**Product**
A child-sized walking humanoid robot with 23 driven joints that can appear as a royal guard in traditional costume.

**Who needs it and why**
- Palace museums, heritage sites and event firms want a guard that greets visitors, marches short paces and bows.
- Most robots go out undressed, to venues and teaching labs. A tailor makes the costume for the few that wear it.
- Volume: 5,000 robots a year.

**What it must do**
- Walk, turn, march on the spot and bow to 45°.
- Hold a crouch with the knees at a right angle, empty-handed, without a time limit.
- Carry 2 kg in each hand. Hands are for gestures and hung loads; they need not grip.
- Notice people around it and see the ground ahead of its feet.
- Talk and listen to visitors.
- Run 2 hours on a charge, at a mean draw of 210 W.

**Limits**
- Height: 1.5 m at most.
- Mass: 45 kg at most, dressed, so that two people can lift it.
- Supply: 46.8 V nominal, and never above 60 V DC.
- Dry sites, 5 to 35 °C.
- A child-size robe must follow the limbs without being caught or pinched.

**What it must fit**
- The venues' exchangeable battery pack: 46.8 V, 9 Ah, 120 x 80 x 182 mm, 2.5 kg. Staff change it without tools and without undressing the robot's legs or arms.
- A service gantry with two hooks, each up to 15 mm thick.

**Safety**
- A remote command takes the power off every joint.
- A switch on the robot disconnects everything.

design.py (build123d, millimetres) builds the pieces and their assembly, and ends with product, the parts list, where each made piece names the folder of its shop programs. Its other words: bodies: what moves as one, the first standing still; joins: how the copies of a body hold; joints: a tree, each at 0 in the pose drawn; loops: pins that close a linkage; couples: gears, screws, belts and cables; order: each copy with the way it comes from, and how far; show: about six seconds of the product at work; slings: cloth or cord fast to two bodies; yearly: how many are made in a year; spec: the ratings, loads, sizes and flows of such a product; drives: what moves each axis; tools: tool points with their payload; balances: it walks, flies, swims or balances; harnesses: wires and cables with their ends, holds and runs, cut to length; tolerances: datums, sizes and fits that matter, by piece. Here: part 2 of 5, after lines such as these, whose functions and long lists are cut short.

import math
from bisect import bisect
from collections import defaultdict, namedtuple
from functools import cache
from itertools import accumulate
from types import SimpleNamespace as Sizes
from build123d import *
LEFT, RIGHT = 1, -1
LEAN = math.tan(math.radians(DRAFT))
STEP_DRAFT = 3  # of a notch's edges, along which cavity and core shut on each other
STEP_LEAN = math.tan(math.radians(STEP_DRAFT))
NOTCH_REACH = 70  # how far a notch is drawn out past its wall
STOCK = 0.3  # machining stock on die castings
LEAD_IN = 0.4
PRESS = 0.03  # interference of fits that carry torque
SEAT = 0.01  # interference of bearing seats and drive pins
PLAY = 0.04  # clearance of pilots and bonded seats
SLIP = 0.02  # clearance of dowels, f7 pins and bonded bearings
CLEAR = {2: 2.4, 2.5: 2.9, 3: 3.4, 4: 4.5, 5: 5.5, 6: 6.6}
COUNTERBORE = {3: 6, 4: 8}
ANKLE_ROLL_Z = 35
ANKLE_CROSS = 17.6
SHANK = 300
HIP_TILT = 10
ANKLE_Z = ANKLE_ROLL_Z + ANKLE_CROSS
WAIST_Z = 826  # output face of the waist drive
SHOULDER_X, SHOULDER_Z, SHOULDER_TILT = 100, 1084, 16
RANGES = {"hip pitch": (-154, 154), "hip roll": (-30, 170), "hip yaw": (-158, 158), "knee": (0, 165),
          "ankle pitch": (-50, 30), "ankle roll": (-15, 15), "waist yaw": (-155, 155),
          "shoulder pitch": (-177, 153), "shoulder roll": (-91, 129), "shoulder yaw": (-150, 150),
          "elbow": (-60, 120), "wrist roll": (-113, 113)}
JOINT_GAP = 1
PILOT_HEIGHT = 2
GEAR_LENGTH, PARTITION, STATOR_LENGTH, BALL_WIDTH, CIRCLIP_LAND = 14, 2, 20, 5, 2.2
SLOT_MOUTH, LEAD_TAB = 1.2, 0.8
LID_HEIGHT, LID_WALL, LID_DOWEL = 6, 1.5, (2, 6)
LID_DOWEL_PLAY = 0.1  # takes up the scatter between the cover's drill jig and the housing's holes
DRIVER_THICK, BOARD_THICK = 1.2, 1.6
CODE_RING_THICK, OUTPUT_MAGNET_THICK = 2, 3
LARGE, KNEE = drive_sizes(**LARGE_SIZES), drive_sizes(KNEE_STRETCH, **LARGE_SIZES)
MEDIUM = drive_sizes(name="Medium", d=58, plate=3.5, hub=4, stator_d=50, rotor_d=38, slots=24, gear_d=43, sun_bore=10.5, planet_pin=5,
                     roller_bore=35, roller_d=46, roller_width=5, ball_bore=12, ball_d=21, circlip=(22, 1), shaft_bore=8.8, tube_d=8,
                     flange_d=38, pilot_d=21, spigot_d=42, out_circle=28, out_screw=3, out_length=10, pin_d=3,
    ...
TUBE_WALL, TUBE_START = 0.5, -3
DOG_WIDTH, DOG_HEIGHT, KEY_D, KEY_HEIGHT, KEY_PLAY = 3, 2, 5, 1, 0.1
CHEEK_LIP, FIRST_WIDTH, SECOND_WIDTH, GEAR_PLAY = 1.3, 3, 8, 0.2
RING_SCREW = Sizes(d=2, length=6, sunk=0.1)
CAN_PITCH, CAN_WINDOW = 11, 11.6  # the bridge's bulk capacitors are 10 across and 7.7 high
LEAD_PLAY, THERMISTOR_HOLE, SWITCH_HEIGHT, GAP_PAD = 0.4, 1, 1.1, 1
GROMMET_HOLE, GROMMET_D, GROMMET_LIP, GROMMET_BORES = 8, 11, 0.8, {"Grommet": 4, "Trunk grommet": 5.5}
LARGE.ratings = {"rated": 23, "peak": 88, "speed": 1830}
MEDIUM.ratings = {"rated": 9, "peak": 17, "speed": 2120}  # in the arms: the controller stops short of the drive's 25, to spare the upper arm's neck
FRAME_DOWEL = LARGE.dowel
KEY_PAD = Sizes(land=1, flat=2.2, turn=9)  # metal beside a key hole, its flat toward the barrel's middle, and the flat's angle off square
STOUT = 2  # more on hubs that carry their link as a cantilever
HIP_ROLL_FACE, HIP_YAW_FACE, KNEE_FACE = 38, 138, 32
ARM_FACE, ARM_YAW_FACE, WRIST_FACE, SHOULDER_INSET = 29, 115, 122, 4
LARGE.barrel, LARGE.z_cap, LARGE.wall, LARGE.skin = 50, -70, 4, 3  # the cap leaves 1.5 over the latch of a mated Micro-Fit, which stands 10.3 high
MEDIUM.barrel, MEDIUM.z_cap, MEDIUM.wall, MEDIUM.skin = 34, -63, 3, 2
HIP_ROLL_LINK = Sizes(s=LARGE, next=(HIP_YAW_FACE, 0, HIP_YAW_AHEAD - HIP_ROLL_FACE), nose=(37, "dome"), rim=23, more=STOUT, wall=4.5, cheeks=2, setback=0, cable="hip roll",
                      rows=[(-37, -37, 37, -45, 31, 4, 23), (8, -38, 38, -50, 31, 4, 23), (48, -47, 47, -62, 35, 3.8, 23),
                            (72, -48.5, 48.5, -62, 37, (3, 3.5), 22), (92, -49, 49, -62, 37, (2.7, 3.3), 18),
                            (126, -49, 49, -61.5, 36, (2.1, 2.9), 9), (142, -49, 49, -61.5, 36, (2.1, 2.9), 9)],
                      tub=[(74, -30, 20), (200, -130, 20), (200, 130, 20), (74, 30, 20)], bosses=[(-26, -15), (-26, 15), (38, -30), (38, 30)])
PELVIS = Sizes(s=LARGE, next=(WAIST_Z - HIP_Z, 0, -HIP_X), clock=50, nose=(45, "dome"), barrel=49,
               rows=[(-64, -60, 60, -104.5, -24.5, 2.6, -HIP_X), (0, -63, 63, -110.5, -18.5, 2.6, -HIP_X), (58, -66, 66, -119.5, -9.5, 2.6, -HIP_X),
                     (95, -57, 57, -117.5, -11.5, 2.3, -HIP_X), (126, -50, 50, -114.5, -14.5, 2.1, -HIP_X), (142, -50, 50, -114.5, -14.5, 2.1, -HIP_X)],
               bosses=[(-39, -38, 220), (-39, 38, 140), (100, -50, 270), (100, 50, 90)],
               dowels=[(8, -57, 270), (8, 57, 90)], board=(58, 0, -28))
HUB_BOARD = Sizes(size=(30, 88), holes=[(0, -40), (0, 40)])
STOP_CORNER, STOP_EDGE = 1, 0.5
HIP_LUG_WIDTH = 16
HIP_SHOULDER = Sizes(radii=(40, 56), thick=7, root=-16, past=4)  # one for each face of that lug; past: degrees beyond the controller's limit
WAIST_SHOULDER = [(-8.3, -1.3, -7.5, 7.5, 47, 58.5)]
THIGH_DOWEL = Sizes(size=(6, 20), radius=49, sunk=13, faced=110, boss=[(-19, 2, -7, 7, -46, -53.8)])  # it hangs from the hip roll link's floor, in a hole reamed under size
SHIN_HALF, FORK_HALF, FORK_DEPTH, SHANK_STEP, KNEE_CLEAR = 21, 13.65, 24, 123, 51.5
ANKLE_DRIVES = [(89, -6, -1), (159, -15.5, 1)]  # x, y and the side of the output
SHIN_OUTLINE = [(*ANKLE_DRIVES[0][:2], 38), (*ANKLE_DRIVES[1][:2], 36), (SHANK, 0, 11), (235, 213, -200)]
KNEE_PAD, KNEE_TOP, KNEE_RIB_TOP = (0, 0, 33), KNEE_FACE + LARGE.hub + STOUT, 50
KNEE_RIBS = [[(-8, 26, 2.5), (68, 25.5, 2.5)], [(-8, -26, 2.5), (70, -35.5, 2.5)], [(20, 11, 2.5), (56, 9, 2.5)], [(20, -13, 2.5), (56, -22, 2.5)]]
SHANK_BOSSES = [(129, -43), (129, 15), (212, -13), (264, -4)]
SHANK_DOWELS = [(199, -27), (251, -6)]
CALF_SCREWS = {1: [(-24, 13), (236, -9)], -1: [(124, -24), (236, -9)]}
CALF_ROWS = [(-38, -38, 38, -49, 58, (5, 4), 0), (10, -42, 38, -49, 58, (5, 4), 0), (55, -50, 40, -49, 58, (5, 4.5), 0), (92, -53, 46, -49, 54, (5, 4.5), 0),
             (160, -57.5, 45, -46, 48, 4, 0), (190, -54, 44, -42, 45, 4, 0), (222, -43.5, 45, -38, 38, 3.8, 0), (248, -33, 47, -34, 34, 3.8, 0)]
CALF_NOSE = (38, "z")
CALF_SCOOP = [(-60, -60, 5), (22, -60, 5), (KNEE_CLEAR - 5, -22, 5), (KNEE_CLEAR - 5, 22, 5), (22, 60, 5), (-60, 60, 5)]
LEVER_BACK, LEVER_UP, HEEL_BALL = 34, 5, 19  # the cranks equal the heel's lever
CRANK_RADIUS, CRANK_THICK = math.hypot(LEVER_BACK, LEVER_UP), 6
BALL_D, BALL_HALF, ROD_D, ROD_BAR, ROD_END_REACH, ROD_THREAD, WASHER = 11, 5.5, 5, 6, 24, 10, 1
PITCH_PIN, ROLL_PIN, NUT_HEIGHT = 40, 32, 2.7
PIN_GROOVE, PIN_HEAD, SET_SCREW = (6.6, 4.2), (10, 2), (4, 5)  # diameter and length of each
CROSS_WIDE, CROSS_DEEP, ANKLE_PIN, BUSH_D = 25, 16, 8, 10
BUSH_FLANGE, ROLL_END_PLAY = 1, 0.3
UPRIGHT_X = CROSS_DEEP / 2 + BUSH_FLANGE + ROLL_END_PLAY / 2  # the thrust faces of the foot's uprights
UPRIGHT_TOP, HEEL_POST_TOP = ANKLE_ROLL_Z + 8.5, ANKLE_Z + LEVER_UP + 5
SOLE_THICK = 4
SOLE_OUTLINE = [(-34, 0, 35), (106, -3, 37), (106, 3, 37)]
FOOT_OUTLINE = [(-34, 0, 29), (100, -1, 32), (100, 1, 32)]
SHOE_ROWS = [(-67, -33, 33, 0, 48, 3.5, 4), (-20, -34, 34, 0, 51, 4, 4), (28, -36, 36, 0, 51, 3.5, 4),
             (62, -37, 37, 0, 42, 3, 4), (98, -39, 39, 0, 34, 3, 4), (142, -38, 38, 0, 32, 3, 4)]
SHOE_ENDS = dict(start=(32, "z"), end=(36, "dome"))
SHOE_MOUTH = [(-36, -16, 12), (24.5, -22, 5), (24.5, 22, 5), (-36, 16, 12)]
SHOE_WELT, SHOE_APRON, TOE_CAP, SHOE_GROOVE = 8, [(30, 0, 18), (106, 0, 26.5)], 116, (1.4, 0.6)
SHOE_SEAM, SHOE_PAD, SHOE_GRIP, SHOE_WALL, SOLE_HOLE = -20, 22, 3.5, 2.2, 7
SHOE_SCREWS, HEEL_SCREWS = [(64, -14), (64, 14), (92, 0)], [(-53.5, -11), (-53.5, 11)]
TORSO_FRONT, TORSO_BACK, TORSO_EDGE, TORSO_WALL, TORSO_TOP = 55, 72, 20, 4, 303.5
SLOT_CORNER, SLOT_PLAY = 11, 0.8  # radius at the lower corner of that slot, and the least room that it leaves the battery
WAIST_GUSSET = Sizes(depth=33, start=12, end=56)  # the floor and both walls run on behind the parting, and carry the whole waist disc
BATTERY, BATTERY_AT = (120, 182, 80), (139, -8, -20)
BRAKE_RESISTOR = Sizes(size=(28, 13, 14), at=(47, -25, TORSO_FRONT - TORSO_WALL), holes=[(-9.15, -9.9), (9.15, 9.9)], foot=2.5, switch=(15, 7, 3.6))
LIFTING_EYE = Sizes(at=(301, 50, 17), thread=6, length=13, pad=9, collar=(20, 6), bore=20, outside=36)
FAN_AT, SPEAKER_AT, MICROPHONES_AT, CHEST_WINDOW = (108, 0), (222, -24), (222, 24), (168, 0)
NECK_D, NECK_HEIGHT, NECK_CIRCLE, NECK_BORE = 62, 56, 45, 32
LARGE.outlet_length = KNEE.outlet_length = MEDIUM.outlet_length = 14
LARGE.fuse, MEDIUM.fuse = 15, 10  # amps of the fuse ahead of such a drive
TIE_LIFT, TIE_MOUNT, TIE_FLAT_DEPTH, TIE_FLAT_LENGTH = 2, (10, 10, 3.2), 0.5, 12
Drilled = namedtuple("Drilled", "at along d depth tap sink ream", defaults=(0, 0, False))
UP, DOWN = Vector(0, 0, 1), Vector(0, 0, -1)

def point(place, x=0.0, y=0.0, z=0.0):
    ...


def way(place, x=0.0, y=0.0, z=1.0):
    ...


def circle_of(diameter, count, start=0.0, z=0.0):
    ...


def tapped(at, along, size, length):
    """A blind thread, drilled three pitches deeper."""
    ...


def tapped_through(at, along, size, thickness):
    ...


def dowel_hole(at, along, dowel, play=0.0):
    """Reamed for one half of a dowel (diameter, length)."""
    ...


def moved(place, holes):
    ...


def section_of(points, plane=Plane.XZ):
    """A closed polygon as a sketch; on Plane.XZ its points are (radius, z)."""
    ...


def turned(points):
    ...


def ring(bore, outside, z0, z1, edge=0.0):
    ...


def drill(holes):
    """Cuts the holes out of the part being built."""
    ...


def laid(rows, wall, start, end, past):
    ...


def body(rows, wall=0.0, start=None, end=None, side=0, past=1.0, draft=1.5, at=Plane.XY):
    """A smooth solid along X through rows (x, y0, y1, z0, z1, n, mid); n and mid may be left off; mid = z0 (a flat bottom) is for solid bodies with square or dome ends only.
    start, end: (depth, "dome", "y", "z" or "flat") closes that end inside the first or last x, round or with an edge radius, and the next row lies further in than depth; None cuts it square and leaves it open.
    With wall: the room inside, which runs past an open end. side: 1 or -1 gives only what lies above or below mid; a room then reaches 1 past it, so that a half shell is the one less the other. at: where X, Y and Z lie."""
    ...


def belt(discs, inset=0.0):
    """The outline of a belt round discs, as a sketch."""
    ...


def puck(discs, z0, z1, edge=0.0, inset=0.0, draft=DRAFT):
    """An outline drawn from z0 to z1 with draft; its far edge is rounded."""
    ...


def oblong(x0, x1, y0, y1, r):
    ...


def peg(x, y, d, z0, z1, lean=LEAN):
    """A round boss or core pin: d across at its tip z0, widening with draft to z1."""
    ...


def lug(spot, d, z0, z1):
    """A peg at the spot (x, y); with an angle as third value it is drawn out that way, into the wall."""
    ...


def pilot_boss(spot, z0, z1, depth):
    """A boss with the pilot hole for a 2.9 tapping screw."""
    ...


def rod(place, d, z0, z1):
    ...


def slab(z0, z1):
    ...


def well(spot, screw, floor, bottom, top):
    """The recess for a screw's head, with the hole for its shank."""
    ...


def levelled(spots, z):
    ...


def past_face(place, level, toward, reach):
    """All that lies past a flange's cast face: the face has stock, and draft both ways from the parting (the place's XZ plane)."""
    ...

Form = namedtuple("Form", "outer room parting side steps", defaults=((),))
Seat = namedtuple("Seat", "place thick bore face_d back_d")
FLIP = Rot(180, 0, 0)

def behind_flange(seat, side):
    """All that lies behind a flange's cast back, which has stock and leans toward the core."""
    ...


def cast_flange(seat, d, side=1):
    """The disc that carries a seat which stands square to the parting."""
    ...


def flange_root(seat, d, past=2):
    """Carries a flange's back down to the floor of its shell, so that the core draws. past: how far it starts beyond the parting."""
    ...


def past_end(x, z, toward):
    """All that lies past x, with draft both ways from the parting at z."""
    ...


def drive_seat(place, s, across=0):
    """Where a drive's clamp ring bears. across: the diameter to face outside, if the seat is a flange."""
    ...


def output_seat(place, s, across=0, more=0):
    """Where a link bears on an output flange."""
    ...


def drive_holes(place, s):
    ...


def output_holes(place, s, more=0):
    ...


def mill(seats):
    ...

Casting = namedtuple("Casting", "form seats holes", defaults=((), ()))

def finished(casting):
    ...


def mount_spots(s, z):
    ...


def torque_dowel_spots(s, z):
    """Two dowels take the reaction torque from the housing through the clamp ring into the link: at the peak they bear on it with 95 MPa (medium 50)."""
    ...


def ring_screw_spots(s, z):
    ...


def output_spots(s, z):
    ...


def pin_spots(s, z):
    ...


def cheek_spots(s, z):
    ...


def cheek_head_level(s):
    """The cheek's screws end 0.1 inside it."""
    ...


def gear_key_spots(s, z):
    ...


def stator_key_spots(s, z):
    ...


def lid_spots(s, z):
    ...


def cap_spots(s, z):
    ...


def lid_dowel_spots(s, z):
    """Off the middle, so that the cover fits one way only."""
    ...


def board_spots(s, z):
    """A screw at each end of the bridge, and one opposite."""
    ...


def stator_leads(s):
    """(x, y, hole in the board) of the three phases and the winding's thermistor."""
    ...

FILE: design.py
def can_spots(s):
    return [Vector(s.cans_at) + place.position for place in GridLocations(CAN_PITCH, 0, s.cans, 1)]


def housing_front_bore(s):
    """Seats of the roller bearing, the ring gear and both rotor bearings, from the mouth inward."""
    roller, gear, ball = (s.roller_d - SEAT) / 2, (s.gear_d - 2 * PRESS) / 2, (s.ball_d + SLIP) / 2
    return [(roller + LEAD_IN, s.z_front), (roller, s.z_front - LEAD_IN), (roller, s.z_shoulder),
            (gear + LEAD_IN, s.z_shoulder), (gear, s.z_shoulder - LEAD_IN), (gear, s.z_partition),
            (ball + LEAD_IN, s.z_partition), (ball, s.z_partition - LEAD_IN), (ball, s.z_collar),
            (s.ball_d / 2 - 1.5, s.z_collar), (s.ball_d / 2 - 1.5, s.z_collar - 1.5)]


def housing_rear_bore(s):
    stator = (s.stator_d + PLAY) / 2
    return [(stator + LEAD_IN, s.z_rear), (stator, s.z_rear + LEAD_IN), (stator, s.z_stator), (s.stator_d / 2 - 1.5, s.z_stator)]


def housing_motor_floor(s):
    """The floor of the motor room and the outside of the bearing boss."""
    floor = s.z_partition - PARTITION
    return [(s.stator_d / 2 - 1.5, floor), (s.ball_d / 2 + 2, floor), (s.ball_d / 2 + 2, s.z_collar - 1.5)]


def housing_outside(s):
    return [(s.d / 2 - LEAD_IN, s.z_rear), (s.d / 2, s.z_rear + LEAD_IN), (s.d / 2, s.z_front - LEAD_IN), (s.d / 2 - LEAD_IN, s.z_front)]


def housing_holes(s):
    return ([tapped(p, DOWN, s.mount_screw, s.mount_length - s.plate - 1) for p in mount_spots(s, s.z_front)]
            + [tapped(p, UP, 2, 7) for p in lid_spots(s, s.z_rear) + cap_spots(s, s.z_rear)]
            + [tapped(p, DOWN, RING_SCREW.d, RING_SCREW.length - 1.5) for p in ring_screw_spots(s, s.z_front)]
            + [dowel_hole(p, DOWN, s.dowel) for p in torque_dowel_spots(s, s.z_front)]
            + [dowel_hole(p, UP, LID_DOWEL) for p in lid_dowel_spots(s, s.z_rear)])


def circlip_groove(s):
    """Diameter and width, to DIN 472."""
    return s.circlip[0], s.circlip[1] + 0.1


def housing(s):
    with BuildPart() as part:
        revolve(section_of(housing_front_bore(s) + (housing_rear_bore(s) + housing_motor_floor(s))[::-1] + housing_outside(s)), Axis.Z)
        groove_d, groove_width = circlip_groove(s)
        add(ring(0, groove_d, s.z_circlip, s.z_circlip + groove_width), mode=Mode.SUBTRACT)
        for spots, floor, mouth in ((gear_key_spots, s.z_partition, s.z_shoulder), (stator_key_spots, s.z_stator_key, s.z_rear)):
            with BuildSketch(Plane.XY.offset(floor)), Locations(*spots(s, 0)):
                Circle(KEY_D / 2)
            extrude(amount=mouth - floor, mode=Mode.SUBTRACT)
        drill(housing_holes(s))
        with Locations((s.d / 2, 0, s.z_rear)):
            Box(2 * TIE_FLAT_DEPTH, s.d, 2 * TIE_FLAT_LENGTH, mode=Mode.SUBTRACT)
    return part.part


def clamp_ring_outside(s):
    spigot, top = (s.spigot_d - PLAY) / 2, s.z_seat + 3
    return [(spigot - LEAD_IN, top), (spigot, top - LEAD_IN), (spigot, s.z_seat), (s.d / 2, s.z_seat), (s.d / 2, s.z_clamp)]


def clamp_ring_inside(s):
    """It bears on the outer ring only, and is relieved over the inner one."""
    recess, relief, bore = (s.roller_d + PLAY) / 2, (s.roller_bore + s.roller_d) / 4 + 0.5, s.flange_d / 2 + 0.3
    return [(recess, s.z_clamp), (recess, s.z_roller), (relief, s.z_roller), (relief, s.z_roller + 0.5), (bore, s.z_roller + 0.5), (bore, s.z_seat + 3)]


def clamp_ring_holes(s):
    return ([Drilled(p, DOWN, CLEAR[s.mount_screw], 3) for p in mount_spots(s, s.z_seat)]
            + [Drilled(p, DOWN, CLEAR[RING_SCREW.d], 3, sink=2.24 * RING_SCREW.d + 2 * RING_SCREW.sunk) for p in ring_screw_spots(s, s.z_seat)]
            + [Drilled(p, DOWN, s.dowel[0] + SLIP, 4, ream=True) for p in torque_dowel_spots(s, s.z_seat)])


def clamp_ring(s):
    """Holds the roller bearing's outer ring, closes the grease gap and centres the drive in its link.
    Two screws of its own keep it on the finished drive; the link's screws then draw it tight."""
    with BuildPart() as part:
        revolve(section_of(clamp_ring_outside(s) + clamp_ring_inside(s)), Axis.Z)
        drill(clamp_ring_holes(s))
    return part.part


def flange_front(s):
    pilot, rim = (s.pilot_d - PLAY) / 2, s.flange_d / 2
    return [(pilot - LEAD_IN, PILOT_HEIGHT), (pilot, PILOT_HEIGHT - LEAD_IN), (pilot, 0), (rim - LEAD_IN, 0), (rim, -LEAD_IN)]


def flange_rear(s):
    seat = (s.roller_bore + 2 * SEAT) / 2
    return [(seat - LEAD_IN, s.z_flange), (seat, s.z_flange + LEAD_IN), (seat, s.z_roller), (s.flange_d / 2, s.z_roller)]


def flange_mouth(s):
    """A flare that eases the cable out of the tube."""
    bore = s.tube_d / 2 - TUBE_WALL
    return [(bore + 3.5, PILOT_HEIGHT), (bore, PILOT_HEIGHT - 3.5)]


def flange_tube_seat(s):
    seat = (s.tube_d + PLAY) / 2
    return [(seat + LEAD_IN, s.z_flange), (seat, s.z_flange + LEAD_IN), (seat, TUBE_START), (s.tube_d / 2 - TUBE_WALL, TUBE_START)]


def flange_holes(s):
    return ([tapped_through(p, DOWN, s.out_screw, -s.z_flange) for p in output_spots(s, 0)]
            + [Drilled(p, DOWN, s.pin_d, 2 - s.z_flange, ream=True) for p in pin_spots(s, 0)]
            + [Drilled(p, DOWN, CLEAR[s.cheek_screw], 1 - s.z_flange) for p in cheek_spots(s, 0)])


def output_flange(s):
    with BuildPart() as part:
        revolve(section_of(flange_front(s) + flange_rear(s)[::-1] + flange_tube_seat(s) + flange_mouth(s)[::-1]), Axis.Z)
        drill(flange_holes(s))
        with BuildSketch(), Locations(*cheek_spots(s, 0)):
            Circle(COUNTERBORE[s.cheek_screw] / 2)
        extrude(amount=cheek_head_level(s), mode=Mode.SUBTRACT)
    return part.part


def sun_top(s):
    return s.z_partition + GEAR_PLAY + FIRST_WIDTH


def shaft_front(s):
    sun, ball, tip = (s.sun_bore + PRESS) / 2, (s.ball_bore + SEAT) / 2, sun_top(s)
    return [(sun - 0.3, tip), (sun, tip - 0.3), (sun, s.z_partition), (ball - 0.3, s.z_partition), (ball, s.z_partition - 0.3),
            (ball, s.z_collar), (s.ball_bore / 2 + 1.25, s.z_collar)]


def shaft_rear(s):
    hub = (s.ball_bore + PRESS) / 2
    return [(hub - LEAD_IN, s.z_tail), (hub, s.z_tail + LEAD_IN), (hub, s.z_hub), (s.ball_bore / 2 + 1.25, s.z_hub)]


def rotor_shaft(s):
    outside = shaft_front(s) + shaft_rear(s)[::-1]
    with BuildPart() as part:
        revolve(section_of([*outside, (s.shaft_bore / 2, outside[-1][1]), (s.shaft_bore / 2, outside[0][1])]), Axis.Z)
        with Locations((0, 0, outside[0][1])):
            Box(s.ball_bore, DOG_WIDTH, 2 * DOG_HEIGHT, mode=Mode.SUBTRACT)
    return part.part


def cable_tube(s):
    """Turns with the output: it shields the cable from the rotor and carries the output encoder's magnet."""
    return ring(s.tube_d - 2 * TUBE_WALL, s.tube_d, TUBE_START, s.z_magnet)


def driver_board(s):
    """It lies face down in the drive, so its y runs the other way."""
    with BuildPart() as part:
        with BuildSketch():
            Circle(s.board_d / 2)
            Circle(GROMMET_HOLE / 2, mode=Mode.SUBTRACT)
            for x, y, d in [*((p.X, p.Y, 2.2) for p in board_spots(s, 0)), *stator_leads(s)]:
                with Locations((x, -y)):
                    Circle(d / 2, mode=Mode.SUBTRACT)
        extrude(amount=DRIVER_THICK)
    return part.part


def grommet(name):
    """Sits in the driver board and grips the cable: it keeps the twist off the plug, and the wires off the end of the turning tube."""
    bore, groove, lip, back = GROMMET_BORES[name] / 2, GROMMET_HOLE / 2, GROMMET_D / 2, DRIVER_THICK + GROMMET_LIP
    return turned([(bore, 0), (bore + GROMMET_LIP, -GROMMET_LIP), (lip - LEAD_IN, -GROMMET_LIP), (lip, 0), (groove, 0), (groove, DRIVER_THICK),
                   (lip, DRIVER_THICK), (lip - LEAD_IN, back), (bore + GROMMET_LIP, back), (bore, DRIVER_THICK)])


def gap_pad(s):
    """Lies on the bridge's six switches, and takes their heat to the rear cover."""
    with BuildPart() as part:
        with BuildSketch(Plane.XY.offset(s.z_parts - SWITCH_HEIGHT)), Locations((0, -s.bridge_y)):
            Rectangle(3 * s.bridge_pitch, s.switch)
        extrude(amount=-GAP_PAD)
    return part.part


def stator(s):
    """Lamination stack with a potted coil on each tooth and a thermistor. Its key clocks it, so that the pointed leads find their holes in the board.
    The middle lead stands on a tab that reaches in behind the rotor, so the rotor is fitted first."""
    bore, root = s.rotor_d / 2 + 0.5, s.z_stator - s.stator_length
    with BuildPart() as part:
        with BuildSketch(Plane.XY.offset(root)):
            Circle(s.stator_d / 2)
            Circle(bore, mode=Mode.SUBTRACT)
            with PolarLocations(bore, s.slots, 180 / s.slots):
                Rectangle(SLOT_MOUTH, SLOT_MOUTH, mode=Mode.SUBTRACT)
        extrude(amount=s.stator_length)
        with BuildSketch(Plane.XY.offset(root)), Locations(*stator_key_spots(s, 0)):
            Circle((KEY_D - KEY_PLAY) / 2)
        extrude(amount=s.z_stator_key - root)
        with BuildSketch(Plane.XY.offset(root)), Locations((0, -s.phase_y - s.phase_hole)):
            SlotOverall(3 * s.phase_hole, s.phase_hole, rotation=90)
        extrude(amount=-LEAD_TAB)
        for x, y, hole in stator_leads(s):
            r, tip = (hole - LEAD_PLAY) / 2, s.z_parts - 1
            with Locations((x, y)):
                add(turned([(0, root), (r, root), (r, tip + 0.7), (r / 3, tip), (0, tip)]))
    return part.part


def rotor(s):
    """Magnet cup; it reaches forward over the bearing boss, and is recessed round the output's magnet. A long one is hollow behind its hub too."""
    bore, inside, outside, recess = s.ball_bore / 2, s.rotor_d / 2 - 3.5, s.rotor_d / 2, s.code_ring[0] / 2
    front, back = s.z_stator - 1, s.z_magnet + CODE_RING_THICK
    lip = s.z_tail - s.stretch
    behind = [(inside, lip), (inside, s.z_tail)] if s.stretch else []
    return turned([(bore, s.z_hub), (inside, s.z_hub), (inside, front), (outside, front), (outside, back), (recess, back), (recess, lip), *behind, (bore, s.z_tail)])


def ring_gear(gears):
    """Its keys enter their grooves before the press fit grips, and carry the torque when the warm housing loosens it."""
    s, pitch_d = gears.s, gears.module * gears.annulus
    with BuildPart() as part:
        add(ring(pitch_d, s.gear_d, s.z_gear, s.z_partition, LEAD_IN))
        with BuildSketch(Plane.XY.offset(s.z_partition)):
            with Locations(*gear_key_spots(s, 0)):
                Circle((KEY_D - KEY_PLAY) / 2)
            Circle(s.gear_d / 2 - KEY_HEIGHT, mode=Mode.SUBTRACT)
        extrude(amount=GEAR_LENGTH)
        add(ring(0, pitch_d + 2.5 * gears.module, s.z_gear, s.z_shoulder - CHEEK_LIP - GEAR_PLAY), mode=Mode.SUBTRACT)
    return part.part


def sun_gear(gears):
    """Two dogs in its bore stand in the slot of the rotor shaft; it is captive between the shaft's shoulder and the carrier."""
    s, top = gears.s, sun_top(gears.s)
    with BuildPart() as part:
        add(ring(s.sun_bore, gears.module * gears.suns[0], s.z_partition, top))
        with BuildSketch(Plane.XY.offset(top)):
            Rectangle(s.sun_bore + 1, DOG_WIDTH - PLAY)
            Circle(s.shaft_bore / 2, mode=Mode.SUBTRACT)
        extrude(amount=0.1 - DOG_HEIGHT)
    return part.part


def carrier(gears):
    """Both planet stages as one body of pitch cylinders, and the output cheek, which drives the flange by two pins and clamps its bearing"""
    s, bore = gears.s, gears.s.tube_d + 0.4
    lip = s.z_shoulder - CHEEK_LIP
    plate = (sun_top(s) + GEAR_PLAY, lip - SECOND_WIDTH - 2 * GEAR_PLAY)
    circles = [gears.module * (gears.annulus + sun) / 2 for sun in gears.suns]
    with BuildPart() as part:
        revolve(section_of([(bore / 2, lip), (s.cheek_d / 2, lip), (s.cheek_d / 2, s.z_shoulder), ((s.roller_bore - PLAY) / 2, s.z_shoulder),
                            ((s.roller_bore - PLAY) / 2, s.z_cheek), (bore / 2, s.z_cheek)]), Axis.Z)
        add(ring(bore, circles[0] + s.planet_pin + 4, *plate))
        add(ring(bore, gears.module * gears.suns[1], plate[1], lip - GEAR_PLAY))
        for sun, count, circle, top, width in zip(gears.suns, gears.planets, circles, (plate[0], lip), (FIRST_WIDTH, SECOND_WIDTH)):
            with Locations(*circle_of(circle, count)):
                add(ring(0, gears.module * (gears.annulus - sun) / 2 - GEAR_PLAY, top - GEAR_PLAY, top - GEAR_PLAY - width))
                add(ring(0, s.planet_pin, top, min(top - width, plate[1])))
        with Locations(*pin_spots(s, 0)):
            add(turned([(0, s.z_cheek), ((s.pin_d + SEAT) / 2, s.z_cheek), ((s.pin_d + SEAT) / 2, -1),
                        ((s.pin_d - PLAY) / 2, -0.5), ((s.pin_d - PLAY) / 2, 3), (s.pin_d / 2 - LEAD_IN, 3.5), (0, 3.5)]))
        with BuildSketch(Plane.XY.offset(lip)), Locations(*cheek_spots(s, 0)):
            Circle(s.cheek_screw / 2)
        extrude(amount=s.z_cheek - lip, mode=Mode.SUBTRACT)
    return part.part


def roller_inner(s):
    """Inner ring of the crossed roller bearing, with its row of rollers."""
    r, track, mid = s.roller_bore / 2, (s.roller_bore + s.roller_d) / 4 - 0.3, s.z_roller - s.roller_width / 2
    return turned([(r + 0.3, s.z_roller), (track, s.z_roller), (track, mid + 1), (track + 1, mid), (track, mid - 1), (track, s.z_shoulder),
                   (r + 0.3, s.z_shoulder), (r, s.z_shoulder + 0.3), (r, s.z_roller - 0.3)])


def roller_outer(s):
    r, track, mid = s.roller_d / 2, (s.roller_bore + s.roller_d) / 4 - 0.25, s.z_roller - s.roller_width / 2
    return turned([(r - 0.3, s.z_roller), (track, s.z_roller), (track, mid + 1), (track + 1, mid), (track, mid - 1), (track, s.z_shoulder),
                   (r - 0.3, s.z_shoulder), (r, s.z_shoulder + 0.3), (r, s.z_roller - 0.3)])


def ball_inner(s):
    """Inner ring of a shielded ball bearing; balls and shields go with the outer ring"""
    return ring(s.ball_bore, s.ball_bore + 2.9, 0, BALL_WIDTH)


def ball_outer(s):
    return ring(s.ball_bore + 3.2, s.ball_d, 0, BALL_WIDTH, 0.3)


def circlip(s):
    """DIN 472, as it sits in its groove; it shuts the rotor bearings in."""
    d, thick = s.circlip
    with BuildPart() as part:
        with BuildSketch(Plane.XY.offset(s.z_circlip)):
            Circle(d / 2)
            Circle(d / 2 - 2.2, mode=Mode.SUBTRACT)
            with Locations((d / 2, 0)):
                Rectangle(d / 2, 5, mode=Mode.SUBTRACT)
            with Locations((d / 2 - 2.9, 0)), GridLocations(0, 7, 1, 2):
                Circle(1.6)
                Circle(0.75, mode=Mode.SUBTRACT)
        extrude(amount=thick)
    return part.part


def rotor_magnet(s):
    """Code ring with a master and a nonius track, centred in the rotor by its steel back. Its poles are so fine that no field reaches the other chip."""
    (bore, outside), back = (d / 2 for d in s.code_ring), s.z_magnet + CODE_RING_THICK
    spigot = bore - PLAY / 2
    return turned([(bore, s.z_magnet), (outside, s.z_magnet), (outside, back), (spigot, back), (spigot, back + 1), (bore - 0.6, back + 1),
                   (bore - 0.6, back - 0.6), (bore, back - 0.6)])


def output_magnet(s):
    """Two poles: they give 50 to 100 mT at the chip beside its rim."""
    return ring(s.tube_d + PLAY, s.magnet_d, s.z_magnet, s.z_magnet + OUTPUT_MAGNET_THICK)


def lid_windows(s):
    """Cored openings through which the stator's five pins are soldered and inspected once the cover is on.
    The webs between them take the bridge's heat to the rim."""
    r, leads = s.solder_window / 2, stator_leads(s)
    beside_land = -s.bridge_y - s.switch / 2 - 0.9 - r
    return [*(peg(x, beside_land, 2 * r, s.z_lid + LID_WALL, s.z_lid - 1, 2 * LEAN) for x, _, _ in leads[:3]),
            puck([(x, y, 2.5) for x, y, _ in leads[3:]], s.z_lid - 1, s.z_lid + LID_WALL)]


def lid_slot(s):
    """The outline of the slot, with its bay for the capacitors."""
    edge, cans, half = s.socket_width / 2, can_spots(s), CAN_WINDOW / 2
    left, right = cans[0].X - half, cans[-1].X + half
    *slot, last = oblong(0.5 - s.stator_d / 2, s.d, -edge, edge, 2)
    return [*slot, (right + 2, edge + 2, -2), *oblong(left, right, 0, cans[0].Y + half, 1)[2:], (left - 2, edge + 2, -2), last]


def lid(s):
    """The drive's rear cover: it carries the board and cools its bridge, and is slotted for both sockets, the cable and the bulk capacitors.
    Two dowels locate it; the screws of a link's cover pass through it into the housing."""
    outer = turned([(0, s.z_rear), (s.d / 2, s.z_rear), (s.d / 2 - LEAN * LID_HEIGHT, s.z_lid), (0, s.z_lid)])
    room = peg(0, 0, s.stator_d, s.z_lid + LID_WALL, s.z_rear + 1)
    land = oblong(-1.5 * s.bridge_pitch, 1.5 * s.bridge_pitch, -s.bridge_y - s.switch / 2, -s.bridge_y + s.switch / 2, 0.5)
    room -= [puck(land, s.z_lid, s.z_parts - SWITCH_HEIGHT - GAP_PAD, inset=-0.5), *(peg(p.X, p.Y, 5, s.z_parts, s.z_lid) for p in board_spots(s, 0))]
    slot = puck(lid_slot(s), s.z_lid - 1, s.z_rear + 1, inset=-0.2)
    holes = ([Drilled(p, UP, CLEAR[2], LID_HEIGHT + 1) for p in lid_spots(s, s.z_lid) + cap_spots(s, s.z_lid)]
             + [dowel_hole(p, DOWN, LID_DOWEL, LID_DOWEL_PLAY)._replace(depth=LID_HEIGHT + 1.5) for p in lid_dowel_spots(s, s.z_rear)]
             + [tapped_through(p, UP, 2, LID_HEIGHT) for p in board_spots(s, s.z_lid)])
    return Casting(Form(outer - [slot, *lid_windows(s)], room - slot, s.z_rear, -1), (), holes)


# ======== Links that hold a drive across them: the origin is that drive's output face ========

def far_face(link, toward):
    """The link's other joint: its z axis runs along the link's x, outward (1) or inward (-1)."""
    return Plane(link.next, x_dir=(0, 1, 0), z_dir=(toward, 0, 0)).location


def cored_bore(seat):
    """The cast hole under a seat that lies square to the pull; it widens toward the cavity."""
    return seat.place * peg(0, 0, seat.bore - 2, STOCK, -seat.thick - 1)


def cap_screws(link):
    return [p.rotate(Axis.Z, link.clock) for p in cap_spots(link.s, link.s.z_lid - 4)]


def with_cap_screws(link, outer, room):
    """Four bosses that stand on the drive's rear cover, and are screwed through it to the housing."""
    s, spots = link.s, cap_screws(link)
    return (outer - [well((p.X, p.Y), 2, p.Z, s.z_lid, s.z_cap - 9) for p in spots],
            room - [peg(p.X, p.Y, 7, s.z_lid, s.z_cap - 9) for p in spots])


def key_holes(link):
    """Let a straight driver through the barrel to the two output screws that lie deep in the frame"""
    s = link.s
    spots = [point(far_face(link, -1), *p) for p in output_spots(s, 0)]
    return [Drilled(Vector(-s.barrel, p.Y, p.Z), Vector(1, 0, 0), s.out_screw + 1, s.barrel - 10)
            for p in spots if p.Z > link.next[2] + 1 and abs(p.Y) < s.barrel]


def key_pads(link):
    """A flat boss for the drill to start on, where a key hole meets the barrel steeply. It runs down to the parting"""
    level, pads = link.next[2], []
    for hole in key_holes(link):
        if hole.at.Y < -link.s.barrel / 3:
            y, half, draft = hole.at.Y + KEY_PAD.flat, hole.d / 2 + KEY_PAD.land, LEAN * (hole.at.Z - level)
            on_barrel = Pos(-math.sqrt((link.s.barrel - draft) ** 2 - y ** 2), y) * Rot(0, 0, KEY_PAD.turn)
            corner = point(on_barrel, KEY_PAD.land, KEY_PAD.land - KEY_PAD.flat - half)
            outline = [(p.X, p.Y, KEY_PAD.land) for p in (point(on_barrel, KEY_PAD.land, KEY_PAD.land), corner, corner + Vector(3 * half, 0))]
            pads.append(puck(outline, level, hole.at.Z + half, inset=-draft))
    return pads


def gusset(link, room=0.0):
    """A wedge that reaches past the parting, and ties the flange's free half to the long wall."""
    (x0, x1, y0, y1, depth), level = link.gusset, link.next[2]
    slope = Plane((x0, 0, level - 2 - room), z_dir=(-depth, 0, x0 - x1 + 1))
    return puck(oblong(x0, x1, y0, y1, 1), level + 2, level - depth - room, inset=-room) - slope * slab(0, 99)

def stop_blocks(joint, blocks):
    """The lug or shoulder of an end stop, at a joint whose axis lies square to the pull."""
    axis = way(joint)
    place = Pos(joint.position) * Rot(0, 0, math.degrees(math.atan2(axis.Y, axis.X)))
    return [place * puck(oblong(x0, x1, y0, y1, STOP_CORNER), z0, z1, STOP_EDGE) for x0, x1, y0, y1, z0, z1 in blocks]


def hip_shoulders():
    """Two ribs beside the pelvis's barrel; the hip pitch link's lug lands flat on one at each end of its travel."""
    (low, high), rib = RANGES["hip pitch"], HIP_SHOULDER
    ends = ((high + rib.past, 0), (low - rib.past, -HIP_LUG_WIDTH - rib.thick))
    return [Rot(0, 0, 180 - HIP_TILT + angle) * puck(oblong(*rib.radii, y, y + rib.thick, STOP_CORNER), rib.root, -JOINT_GAP - STOCK, STOP_EDGE) for angle, y in ends]


def knuckle_frame(link):
    s, level, joint = link.s, link.next[2], far_face(link, -1)
    seats = [drive_seat(Location(), s), output_seat(joint, s, s.flange_d + 3)]
    pad = cast_flange(seats[1], s.flange_d + 1)
    outer = puck(link.outline, level, -JOINT_GAP, 3.5) + pad + key_pads(link) + stop_blocks(joint, link.lug) - cored_bore(seats[0])
    room = puck(link.hollow, level - 1, s.z_seat - STOCK, 1) - flange_root(seats[1], s.flange_d + 1)
    if link.gusset:
        outer, room = outer + gusset(link), room - gusset(link)
    return Casting(Form(outer, room, level, 1), seats, drive_holes(Rot(0, 0, link.clock), s) + output_holes(joint, s) + key_holes(link))


def knuckle_cover(link):
    s, level = link.s, link.next[2]
    outer = puck(link.outline, level, s.z_cap, 5)
    room = puck(link.outline, level + 1, s.z_cap + s.skin, 5 - s.skin, s.skin) + (rod(far_face(link, -1), s.flange_d + 1.6, -2, s.hub + 1.2) & outer)
    if link.gusset:
        room += gusset(link, 0.6) & outer
    return Casting(Form(*with_cap_screws(link, outer, room), level, -1))


def end_width(link):
    return link.rows[-1][2] - link.rows[-1][1]


def closed_by_flange(link, seat, outer, room, cover_wall, side=1):
    """Closes a half shell's end with a whole disc; the other half wraps round it."""
    disc = rod(seat.place, end_width(link) - 2 * cover_wall - 1, -seat.thick - 2, 2.5) - behind_flange(seat, side)
    rise = link.rows[-1][6] - link.next[2]
    return outer + disc - past_face(Pos(0, 0, rise) * seat.place, 0, 1, seat.face_d / 2 + rise), room & behind_flange(seat, side)


def left_open(place, outer, room):
    end = past_face(place, -STOCK, 1, 0)
    return outer - end, room - end


def barrel_half(link, side, radius, top, wall, floor, neck=0):
    """A lofted neck that runs into the barrel round the drive. neck: its wall, if that differs. The barrel's wall runs on through a ribbed neck."""
    level, edge = link.next[2], 3.5 if side > 0 else 5

    def barrel(r, z0, z1, rounding):
        with BuildPart() as part:
            add(peg(0, 0, 2 * (r - LEAN * abs(z1 - level)), z1, z0).rotate(Axis.Z, 200 if side > 0 else 20))
            fillet(part.faces().sort_by(Axis.Z)[-1 if side > 0 else 0].edges(), rounding)
        return part.part

    outer = body(link.rows, start=link.nose, side=side) + barrel(radius, level, top, edge)
    room = body(link.rows, neck or wall, start=link.nose, side=side)
    bore = barrel(radius - wall, level - side, top - side * floor, max(edge - wall, 1))
    if neck and link.ribs:
        room -= peg(0, 0, 2 * radius - 1, level - 2, top).rotate(Axis.Z, 200)
    return outer, room + bore


def barrel_frame(link):
    s, level, joint = link.s, link.next[2], far_face(link, -1)
    seats = [drive_seat(Location(), s), output_seat(joint, s, link.faced)]
    outer, room = barrel_half(link, 1, link.barrel, -JOINT_GAP, link.wall, s.plate + STOCK, link.neck)
    outer, room = closed_by_flange(link, seats[1], outer + stop_blocks(joint, link.lug), room, s.skin)
    for pad in key_pads(link):
        outer += pad
    for rib in link.ribs:
        room -= puck(rib, 20, level + 3, inset=-0.5)
    for spot in link.bosses:
        room -= lug(spot, 8, level - 2, 20)
    holes = drive_holes(Rot(0, 0, link.clock), s) + output_holes(joint, s) + key_holes(link) + [tapped(p, UP, 4, 9.5) for p in levelled(link.bosses, level)]
    return Casting(Form(outer - cored_bore(seats[0]), room, level, 1), seats, holes)


def barrel_cover(link):
    s, level = link.s, link.next[2]
    outer, room = left_open(far_face(link, 1), *barrel_half(link, -1, link.barrel, s.z_cap, s.skin, s.skin))
    for spot in link.bosses:
        outer, room = outer - well(spot, 4, level - 4, level + 1, -90), room - lug(spot, 13, level + 2, -90)
    return Casting(Form(*with_cap_screws(link, outer, room), level, -1))


def pelvis_half(side):
    """The left half carries the waist drive and the hub board; the right half is dowelled and screwed to it."""
    s, level, waist = LARGE, PELVIS.next[2], far_face(PELVIS, 1)
    seats = [drive_seat(Location(), s), drive_seat(waist, s, end_width(PELVIS) + 4)]
    outer, room = barrel_half(PELVIS, 1, PELVIS.barrel, -JOINT_GAP, s.wall, s.plate + STOCK)
    outer = outer + hip_shoulders() - cored_bore(seats[0])
    room -= [lug(spot, 9, level - 2, 0) for spot in PELVIS.dowels]
    holes = drive_holes(Rot(0, 0, PELVIS.clock * side), s) + [dowel_hole(p, UP, FRAME_DOWEL, SLIP * (side == RIGHT)) for p in levelled(PELVIS.dowels, level)]
    if side == RIGHT:
        outer, room = left_open(seats[1].place, outer, room)
        outer -= [well(spot, 4, level + 4, level - 1, 0) for spot in PELVIS.bosses]
        room -= [lug(spot, 13, level - 2, 0) for spot in PELVIS.bosses]
        return Casting(Form(outer, room, level, 1), seats[:1], holes)
    outer, room = closed_by_flange(PELVIS, seats[1], outer, room, s.wall)
    outer += stop_blocks(waist, WAIST_SHOULDER)
    posts = [Vector(PELVIS.board) + Vector(x, y) for x, y in HUB_BOARD.holes]
    room -= [lug(spot, 8, level - 2, 0) for spot in PELVIS.bosses] + [peg(p.X, p.Y, 6, p.Z, 0) for p in posts]
    holes += drive_holes(waist, s) + [tapped(p, UP, 4, 9.5) for p in levelled(PELVIS.bosses, level)] + [tapped(p, UP, 3, 5.5) for p in posts]
    return Casting(Form(outer, room, level, 1), seats, holes)


# ======== Links that reach round a barrel and hold a drive along them: the origin is the output they sit on ========

def ladle_frame(link):
    """Where the cover is set back, the flange has a flat for the folded forearm too. The hip roll link has a boss for the thigh's stop dowel."""
    s, joint, stop = link.s, far_face(link, 1), THIGH_DOWEL if link is HIP_ROLL_LINK else None
    seats = [output_seat(Location(), s, more=link.more), drive_seat(joint, s, stop.faced if stop else end_width(link) + 4)]
    floor = seats[0].thick
    inside = [(x, y0 + link.cheeks, y1 - link.cheeks, *rest) if 0 < x < link.tub[0][0] - 10 else (x, y0, y1, *rest) for x, y0, y1, *rest in link.rows]
    outer = body(link.rows, start=link.nose, side=-1) - (slab(-STOCK, -80) - puck(link.tub, -STOCK, -80))
    room = body(inside, link.wall, start=link.nose, side=-1) - (slab(floor, -80) - puck(link.tub, floor, -80, inset=link.wall))
    if stop:
        outer += stop_blocks(joint, stop.boss)
    outer, room = closed_by_flange(link, seats[1], outer, room, s.skin, -1)
    outer -= peg(0, 0, s.pilot_d - 2, floor, -1)
    if link.setback:
        outer -= Pos(link.next) * puck(oblong(-8, 8, -s.d / 2, s.d / 2, 1), s.d / 2 + 0.6, s.d)
    room -= [lug(spot, 7, link.rim + 2, 0) for spot in link.bosses]
    holes = output_holes(Location(), s, link.more) + drive_holes(joint * Rot(0, 0, 90), s) + [tapped(p, DOWN, 2.5, 5) for p in levelled(link.bosses, link.rim + 0.1)]
    if stop:
        holes += moved(seats[1].place, [dowel_hole((0, -stop.radius, 0), DOWN, (stop.size[0], 2 * stop.sunk), -SEAT)])
    return Casting(Form(outer, room, parting_line(link.rows, link.nose), -1), seats, holes)


def ladle_cover(link):
    s, end = link.s, far_face(link, 1) * Pos(0, 0, -JOINT_GAP - link.setback)
    outer, room = left_open(end, body(link.rows, start=link.nose, side=1), body(link.rows, s.skin, start=link.nose, side=1))
    outer -= [well(spot[:2], 2.5, link.rim + 2, link.rim - 1, 40) for spot in link.bosses]
    room -= [peg(*spot[:2], 8.5, link.rim - 2, 40) for spot in link.bosses]
    return Casting(Form(outer, room, parting_line(link.rows, link.nose), 1))


def parting_line(rows, start=None, end=None):
    return [(r[0], r[6]) for r in laid(rows, 0, start, end, 0)]


# ======== Shank, ankle and foot ========

def ankle_drive_place(x, y, side):
    """Its supply socket faces the knee."""
    return Plane((x, y, side * (SHIN_HALF + JOINT_GAP)), x_dir=(-1, 0, 0), z_dir=(0, 0, side)).location


def calf_screw_level(x, side):
    return side * (KNEE_TOP if side > 0 and x < SHANK_STEP else SHIN_HALF)


def shank_half(side):
    """One tray of the box beam. Each holds one ankle drive and lets the other pass; the outer one sits on the knee."""
    wall, floor = LARGE.wall, SHIN_HALF - MEDIUM.plate - STOCK
    held, passing = ANKLE_DRIVES[::-side]
    seats = [drive_seat(ankle_drive_place(*held), MEDIUM),
             Seat(Plane((SHANK, 0, side * FORK_HALF), z_dir=(0, 0, -side)).location, SHIN_HALF - FORK_HALF, BUSH_D, 30, 0)]
    holes = drive_holes(ankle_drive_place(*held), MEDIUM) + [dowel_hole(p, UP * side, FRAME_DOWEL, SLIP * (side < 0)) for p in levelled(SHANK_DOWELS, 0)]
    if side > 0:
        top, roof = KNEE_TOP, KNEE_FACE - STOCK
        outline = [KNEE_PAD, *SHIN_OUTLINE, SHIN_OUTLINE[0]]
        lower = oblong(SHANK_STEP, 400, -100, 100, 10)
        outer = puck(outline, 0, top, 2) - puck(lower, top + 1, SHIN_HALF) + [puck(rib, top - 1, KNEE_RIB_TOP, 1.5) for rib in KNEE_RIBS]
        room = puck(outline, -1, roof, 1, wall) - puck(lower, top + 1, floor, inset=-3.5)
        windows = [peg(0, 0, LARGE.pilot_d - 2, roof, top + 1), puck(oblong(42, passing[0], passing[1] - 7.5, passing[1] + 7.5, 5), top + 1, roof)]
        gaps = [peg(0, 0, 2 * KNEE_CLEAR - 2, roof, -1, STEP_LEAN)]
        seats.append(output_seat(Pos(0, 0, KNEE_FACE), LARGE, more=STOUT))
        holes += output_holes(Pos(0, 0, KNEE_FACE), LARGE, STOUT) + [tapped((x, y, 0), UP, 4, 10.5) for x, y in SHANK_BOSSES]
    else:
        top, roof, windows, gaps = -SHIN_HALF, -floor, [], []
        outer, room = puck(SHIN_OUTLINE, 0, top, 2), puck(SHIN_OUTLINE, 1, roof, 1, wall)
        holes += [Drilled(Vector(x, y, top), UP, CLEAR[4], SHIN_HALF + 1) for x, y in SHANK_BOSSES]
    cheek = side * (FORK_HALF - STOCK)
    fork = oblong(SHANK - FORK_DEPTH, SHANK + 30, -40, 40, 5)
    room -= [puck(fork, side * 30, cheek, inset=-2), *(peg(x, y, 8, -2 * side, side * 40) for x, y in SHANK_BOSSES + SHANK_DOWELS)]
    gaps.append(puck(fork, -side, cheek, inset=(LEAN - STEP_LEAN) * abs(cheek + side), draft=STEP_DRAFT))
    room += [gap & outer for gap in gaps]
    outer -= [*windows, cored_bore(seats[0]), peg(*passing[:2], MEDIUM.d + 1, roof, top + side)]
    holes += [tapped_through((x, y, calf_screw_level(x, side)), DOWN * side, 3, 8) for x, y in CALF_SCREWS[side]]
    return Casting(Form(outer, room, 0, side, gaps), seats, holes)


def calf_cover(side):
    outer, room = body(CALF_ROWS, start=CALF_NOSE, side=side), body(CALF_ROWS, 2, start=CALF_NOSE, side=side)
    hem = Plane((CALF_ROWS[-1][0] - 1, 0, 0), x_dir=(0, 1, 0), z_dir=(1, 0, 0)).location
    outer, room = left_open(hem, outer, room)
    if side > 0:
        knee = peg(0, 0, 2 * KNEE_CLEAR, KNEE_FACE + 0.5, -2, STEP_LEAN)
        mouth = room.faces().sort_by(Axis.X)[-2:].sort_by(SortBy.AREA)[-1]
        room, steps = (room + knee) & outer, [knee, Solid.extrude(mouth, Vector(0.5, 0, -1) * NOTCH_REACH)]
    else:
        scoop = puck(CALF_SCOOP, -60, 2, inset=-62 * LEAN)
        outer, room, steps = outer - scoop, room - scoop, []
    for x, y in CALF_SCREWS[side]:
        level = calf_screw_level(x, side)
        outer, room = outer - well((x, y), 3, level + 2 * side, level, 60 * side), room - peg(x, y, 9.5, level, 60 * side)
    return Casting(Form(outer, room, 0, side, steps))


CRANK_OUTLINE = [(0, 0, MEDIUM.flange_d / 2), (CRANK_RADIUS, 0, 6)]
CRANK_SEAT = output_seat(Location(), MEDIUM, more=CRANK_THICK - MEDIUM.hub)


def crank_holes():
    return output_holes(Location(), MEDIUM, CRANK_THICK - MEDIUM.hub) + [tapped_through((CRANK_RADIUS, 0, 0), UP, 5, CRANK_THICK)]


def make_ankle_crank():
    with BuildPart() as part:
        extrude(belt(CRANK_OUTLINE), amount=CRANK_THICK)
        mill([CRANK_SEAT])
        drill(crank_holes())
    return part.part


def rod_ends(x, y, side):
    """Centres of the balls on the crank and on the heel, in the shank's coordinates."""
    return (Vector(x - LEVER_UP, y + LEVER_BACK, side * (SHIN_HALF + JOINT_GAP + CRANK_THICK + BALL_HALF)),
            Vector(SHANK - LEVER_UP, LEVER_BACK, side * HEEL_BALL))


def rod_length(drive):
    top, bottom = rod_ends(*drive)
    return round((top - bottom).length) - 2 * (ROD_END_REACH - ROD_THREAD)


def rod_tip():
    """(radius, distance from the end) of a rod's M5 end."""
    return [(ROD_D / 2 - 0.5, 0), (ROD_D / 2, 0.5), (ROD_D / 2, ROD_THREAD + 6), (ROD_BAR / 2, ROD_THREAD + 7)]


def push_rod(drive):
    length = rod_length(drive)
    return turned([(0, 0), *rod_tip(), *((r, length - z) for r, z in rod_tip()[::-1]), (0, length)])


def make_long_rod():
    return push_rod(ANKLE_DRIVES[0])


def make_short_rod():
    return push_rod(ANKLE_DRIVES[1])


def make_rod_end():
    """Female M5 rod end: the eye's axis is x, the shank runs along z."""
    with BuildPart() as part:
        Cylinder(8, 4.5, rotation=(0, 90, 0))
        revolve(section_of([(0, 6), (2, 6), (2, 8), (3.8, 12), (3.8, ROD_END_REACH), (0, ROD_END_REACH)]), Axis.Z)
        Sphere((BALL_D + PLAY) / 2, rotation=(0, 90, 0), mode=Mode.SUBTRACT)
        add(ring(0, ROD_D, ROD_END_REACH - ROD_THREAD - 1, ROD_END_REACH), mode=Mode.SUBTRACT)
    return part.part


def make_rod_end_ball():
    with BuildPart() as part:
        Sphere(BALL_D / 2)
        Cylinder(3.4, 2 * BALL_HALF)
        Hole(2.52)
    return part.part


def set_screw_places():
    """Where the screws that lock the pitch pin and the roll pin end, on the floors of their grooves; z points out of the cross."""
    return [Plane((0, 0, z), z_dir=out).location * Pos(0, 0, PIN_GROOVE[0] / 2) for z, out in ((ANKLE_CROSS, (1, 0, 0)), (0, (0, 1, 0)))]


def cross_holes():
    """Two H7 bores that the pins slide into, each with its set screw."""
    sink = ANKLE_PIN + 2 * LEAD_IN
    return [Drilled(Vector(CROSS_DEEP / 2, 0, ANKLE_CROSS), Vector(-1, 0, 0), SET_SCREW[0], CROSS_DEEP / 2, tap=CROSS_DEEP / 2 - 1.5),
            Drilled(Vector(0, CROSS_WIDE / 2, 0), Vector(0, -1, 0), SET_SCREW[0], CROSS_WIDE / 2, tap=CROSS_WIDE / 2 - 1.5),
            Drilled(Vector(0, -CROSS_WIDE / 2, ANKLE_CROSS), Vector(0, 1, 0), ANKLE_PIN, CROSS_WIDE + 2, sink=sink, ream=True),
            Drilled(Vector(CROSS_DEEP / 2, 0, 0), Vector(-1, 0, 0), ANKLE_PIN, CROSS_DEEP + 2, sink=sink, ream=True)]


def pin_profile(length, head=None):
    """An f7 pin, from its tip; its middle is z = 0."""
    r, end = (ANKLE_PIN - SLIP) / 2, length / 2
    tail = [(r, -end), (head[0] / 2, -end), (head[0] / 2, -end - head[1])] if head else [(r, 0.6 - end), (r - 0.6, -end)]
    return [(r - 0.6, end), (r, end - 0.6), *tail]


def ankle_pin(length, head=None):
    profile = pin_profile(length, head)
    with BuildPart() as part:
        revolve(section_of([(0, profile[0][1]), *profile, (0, profile[-1][1])]), Axis.Z)
        add(ring(PIN_GROOVE[0], BUSH_D, -PIN_GROOVE[1] / 2, PIN_GROOVE[1] / 2), mode=Mode.SUBTRACT)
    return part.part


def make_pitch_pin():
    return ankle_pin(PITCH_PIN)


def make_roll_pin():
    """Its head stops it at the foot's upright, with the groove under the set screw."""
    return ankle_pin(ROLL_PIN, PIN_HEAD)


def make_ankle_cross():
    with BuildPart() as part:
        with BuildSketch(Plane.XY.offset(-ANKLE_PIN)):
            RectangleRounded(CROSS_DEEP, CROSS_WIDE, 1)
        extrude(amount=ANKLE_CROSS + 2 * ANKLE_PIN)
        drill(cross_holes())
    return part.part


def make_ankle_bush():
    """Flanged bush, ISO 3547, 8 x 10 x 7.5, for an H7 seat and an f7 pin; it brings its own oversize."""
    bore, outside = (ANKLE_PIN + SLIP) / 2, (BUSH_D + PRESS) / 2
    return turned([(bore, BUSH_FLANGE), (7.5, BUSH_FLANGE), (7.5, 0), (outside, 0), (outside, -6.1), (outside - LEAD_IN, -6.5), (bore, -6.5)])


def foot_plate():
    """A ribbed sole plate with two uprights for the roll pin and a heel post for the rods."""
    deck, gap, heel_z = SOLE_THICK + 6, UPRIGHT_X, ANKLE_Z + LEVER_UP
    post = HEEL_BALL - BALL_HALF - WASHER
    outer = puck(FOOT_OUTLINE, SOLE_THICK, deck + 7) - puck(FOOT_OUTLINE, deck + 8, deck, 1, 3)
    outer += [puck(oblong(x, x + 8.5, -10.5, 10.5, 2), deck - 1, UPRIGHT_TOP) for x in (gap - 1.2, -gap - 7.3)]
    outer += puck(oblong(-LEVER_BACK - 5.5, -LEVER_BACK + 5.5, -post - 1.7, post + 1.7, 2), deck - 1, HEEL_POST_TOP)
    outer += [puck(oblong(gap + 4, SHOE_SCREWS[-1][0] - 2, -3, 3, 2), deck - 1, SHOE_PAD - 0.5), puck(oblong(-LEVER_BACK, -gap - 4, -3, 3, 2), deck - 1, deck + 17)]
    outer += [puck(oblong(-LEVER_BACK, 40, y - 2.5, y + 2.5, 2), deck - 1, deck + 11) for y in (-9.5, 9.5)]
    outer += [peg(x, y, 11, SHOE_PAD, deck - 1) for x, y in SHOE_SCREWS + HEEL_SCREWS]
    holes = [Drilled(Vector(gap + 7.5, 0, ANKLE_ROLL_Z), Vector(-1, 0, 0), BUSH_D, 2 * gap + 17, ream=True),
             tapped_through((-LEVER_BACK, post, heel_z), (0, -1, 0), 5, 2 * post),
             *(Drilled(Vector(x, y, SHOE_PAD), DOWN, CLEAR[3], SHOE_GRIP + 1) for x, y in SHOE_SCREWS + HEEL_SCREWS)]
    pocket = puck(oblong(-LEVER_BACK - 3, -LEVER_BACK + 3, 2.5 - post, post - 2.5, 2), SOLE_THICK - 1, deck + 15)
    recesses = Compound([pocket, *(peg(x, y, 6.5, SHOE_PAD - SHOE_GRIP, SOLE_THICK - 1) for x, y in SHOE_SCREWS + HEEL_SCREWS)])
    return Casting(Form(outer, recesses, SOLE_THICK, 1), (), holes)


def foot_flats():
    """Slots for an 8 mm cutter (from, to, floor, top): the uprights' thrust faces and the heel post's cheeks."""
    x, y = UPRIGHT_X - 4, HEEL_BALL - BALL_HALF - WASHER + 4
    return ([((k * x, -k * 15), (k * x, k * 15), ANKLE_ROLL_Z - 13, UPRIGHT_TOP) for k in (1, -1)]
            + [((-LEVER_BACK - k * 10, k * y), (-LEVER_BACK + k * 10, k * y), ANKLE_Z + LEVER_UP - 10, HEEL_POST_TOP) for k in (1, -1)])


def make_foot_plate():
    with BuildPart() as part:
        add(finished(foot_plate()))
        for start, end, floor, _ in foot_flats():
            with BuildSketch(Plane.XY.offset(floor)):
                SlotCenterPoint((Vector(start) + Vector(end)) / 2, end, 8)
            extrude(amount=40, mode=Mode.SUBTRACT)
    return part.part


def make_sole():
    with BuildPart() as part:
        extrude(belt(SOLE_OUTLINE), amount=SOLE_THICK)
        with Locations(*levelled(SHOE_SCREWS + HEEL_SCREWS, SOLE_THICK)):
            Hole(SOLE_HOLE / 2)
    return part.part


def shoe(end):
    """The upper (1) with its tongue and the seams of apron and toe cap, or the heel cap (-1); they meet beside the ankle, and a welt runs round both."""
    seam = Plane((SHOE_SEAM, 0, SOLE_THICK), x_dir=(0, 1, 0), z_dir=(-end, 0, 0)).location
    last = lambda wall: body(SHOE_ROWS, wall, side=1, **SHOE_ENDS) - past_end(SHOE_ROWS[0][0] + 0.5 + wall, SOLE_THICK - 2, -1)
    outer, room = left_open(seam, last(0) + puck(SOLE_OUTLINE, SOLE_THICK, SOLE_THICK + SHOE_WELT), last(SHOE_WALL))
    openings = [puck(SHOE_MOUTH, 60, 24)]
    if end > 0:
        openings += [puck(oblong(15, 50, y - 1.5, y + 1.5, 1.2), 58, 34) for y in (-19, 19)]
        panels = belt(SHOE_APRON, SHOE_GROOVE[0]) - Pos(TOE_CAP) * Face.make_rect(SHOE_GROOVE[0], 99)
        groove = extrude(belt(SHOE_APRON) - panels, amount=60, mode=Mode.PRIVATE)
        outer -= groove - [last(SHOE_GROOVE[1]), past_end(45, 0, -1), slab(-1, SOLE_THICK + SHOE_WELT)]
    room -= [pilot_boss(spot, SHOE_PAD, 60, 10.2) for spot in (SHOE_SCREWS if end > 0 else HEEL_SCREWS)]
    for opening in openings:
        outer, room = outer - opening, room - opening
    return Casting(Form(outer, room, SOLE_THICK, 1))


# ======== Torso ========

def shoulder_place(side):
    """A shoulder drive in the torso's coordinates; its supply socket faces down."""
    axis = Vector(math.sin(math.radians(SHOULDER_TILT)), -side * math.cos(math.radians(SHOULDER_TILT)))
    origin = Vector(SHOULDER_Z - WAIST_Z, -side * SHOULDER_X) - axis * SHOULDER_INSET
    return Plane(origin, x_dir=(0, 0, 1), z_dir=axis).location * Rot(0, 0, 90 * side)


WAIST_PLACE = Plane((0, 0, 0), x_dir=(0, 1, 0), z_dir=(1, 0, 0)).location
NECK_PLACE = Pos(TORSO_TOP) * WAIST_PLACE
RESISTOR_PLACE = Pos(BRAKE_RESISTOR.at) * FLIP


def torso_seats():
    return [output_seat(WAIST_PLACE, LARGE, LARGE.flange_d + 5, STOUT), Seat(NECK_PLACE, 6, NECK_BORE, NECK_D + 4, 0),
            *(drive_seat(shoulder_place(side), MEDIUM, MEDIUM.d + 8) for side in (LEFT, RIGHT))]


def eye_seats():
    """Spot faces for the two lifting eyes beside the neck; x lies in the plane of the eye."""
    x, y, z = LIFTING_EYE.at
    return [Seat(Plane((x, k * y, z), x_dir=UP, z_dir=(1, 0, 0)).location, 0, 0, LIFTING_EYE.collar[0] + 2, 0) for k in (1, -1)]


def spots_of(unit):
    return [Vector(unit.at) + Vector(x, y) for x, y in unit.holes]


def chest_unit_screws():
    """Two screws each for the fan, the speaker and the microphone strip."""
    return [Vector(*at, TORSO_FRONT) + Vector(reach) * k for at, reach in ((FAN_AT, (16, 16)), (SPEAKER_AT, (16, 16)), (MICROPHONES_AT, (18, 0))) for k in (1, -1)]


def side_slot(corners):
    """An outline (x, z, radius), drawn through the wall on the battery's side."""
    with BuildPart() as part:
        extrude(Plane.XZ.offset(80) * belt(corners), amount=NOTCH_REACH)
    return part.part


def battery_slot(z0, z1, r=1):
    x, floor = BATTERY_AT[0], BATTERY[0] / 2 + SLOT_PLAY - r
    mouth = floor + STEP_LEAN * abs(z1 - z0)
    return side_slot([(x - mouth, z0 + r, r), (x - floor, z1 + r, r), (x + floor, z1 + r, r), (x + mouth, z0 + r, r)])


def frame_slot():
    """The frame's share of the battery's slot. The waist's torque runs round its lower corner, which is therefore swept wide."""
    low, high, top = BATTERY_AT[0] - BATTERY[0] / 2, BATTERY_AT[0] + BATTERY[0] / 2, BATTERY_AT[2] + BATTERY[2] / 2 + SLOT_PLAY
    corners = [(high, top - 2, 2), (low + 2, top - SLOT_CORNER, SLOT_CORNER)]
    mouth = [(x + k * STEP_LEAN * 2 * top, z - 2 * top, r) for k, (x, z, r) in zip((-1, 1), reversed(corners))]
    return side_slot(mouth + corners)


def waist_gusset(room=0.0):
    """The wedge behind the parting in which the torso's wall belongs to the frame."""
    g = WAIST_GUSSET
    return panel([(-NOTCH_REACH, 0), (-NOTCH_REACH, -g.depth - room), (g.start + room / 3, -g.depth - room), (g.end + 2 * room, 0)], -150, 150)
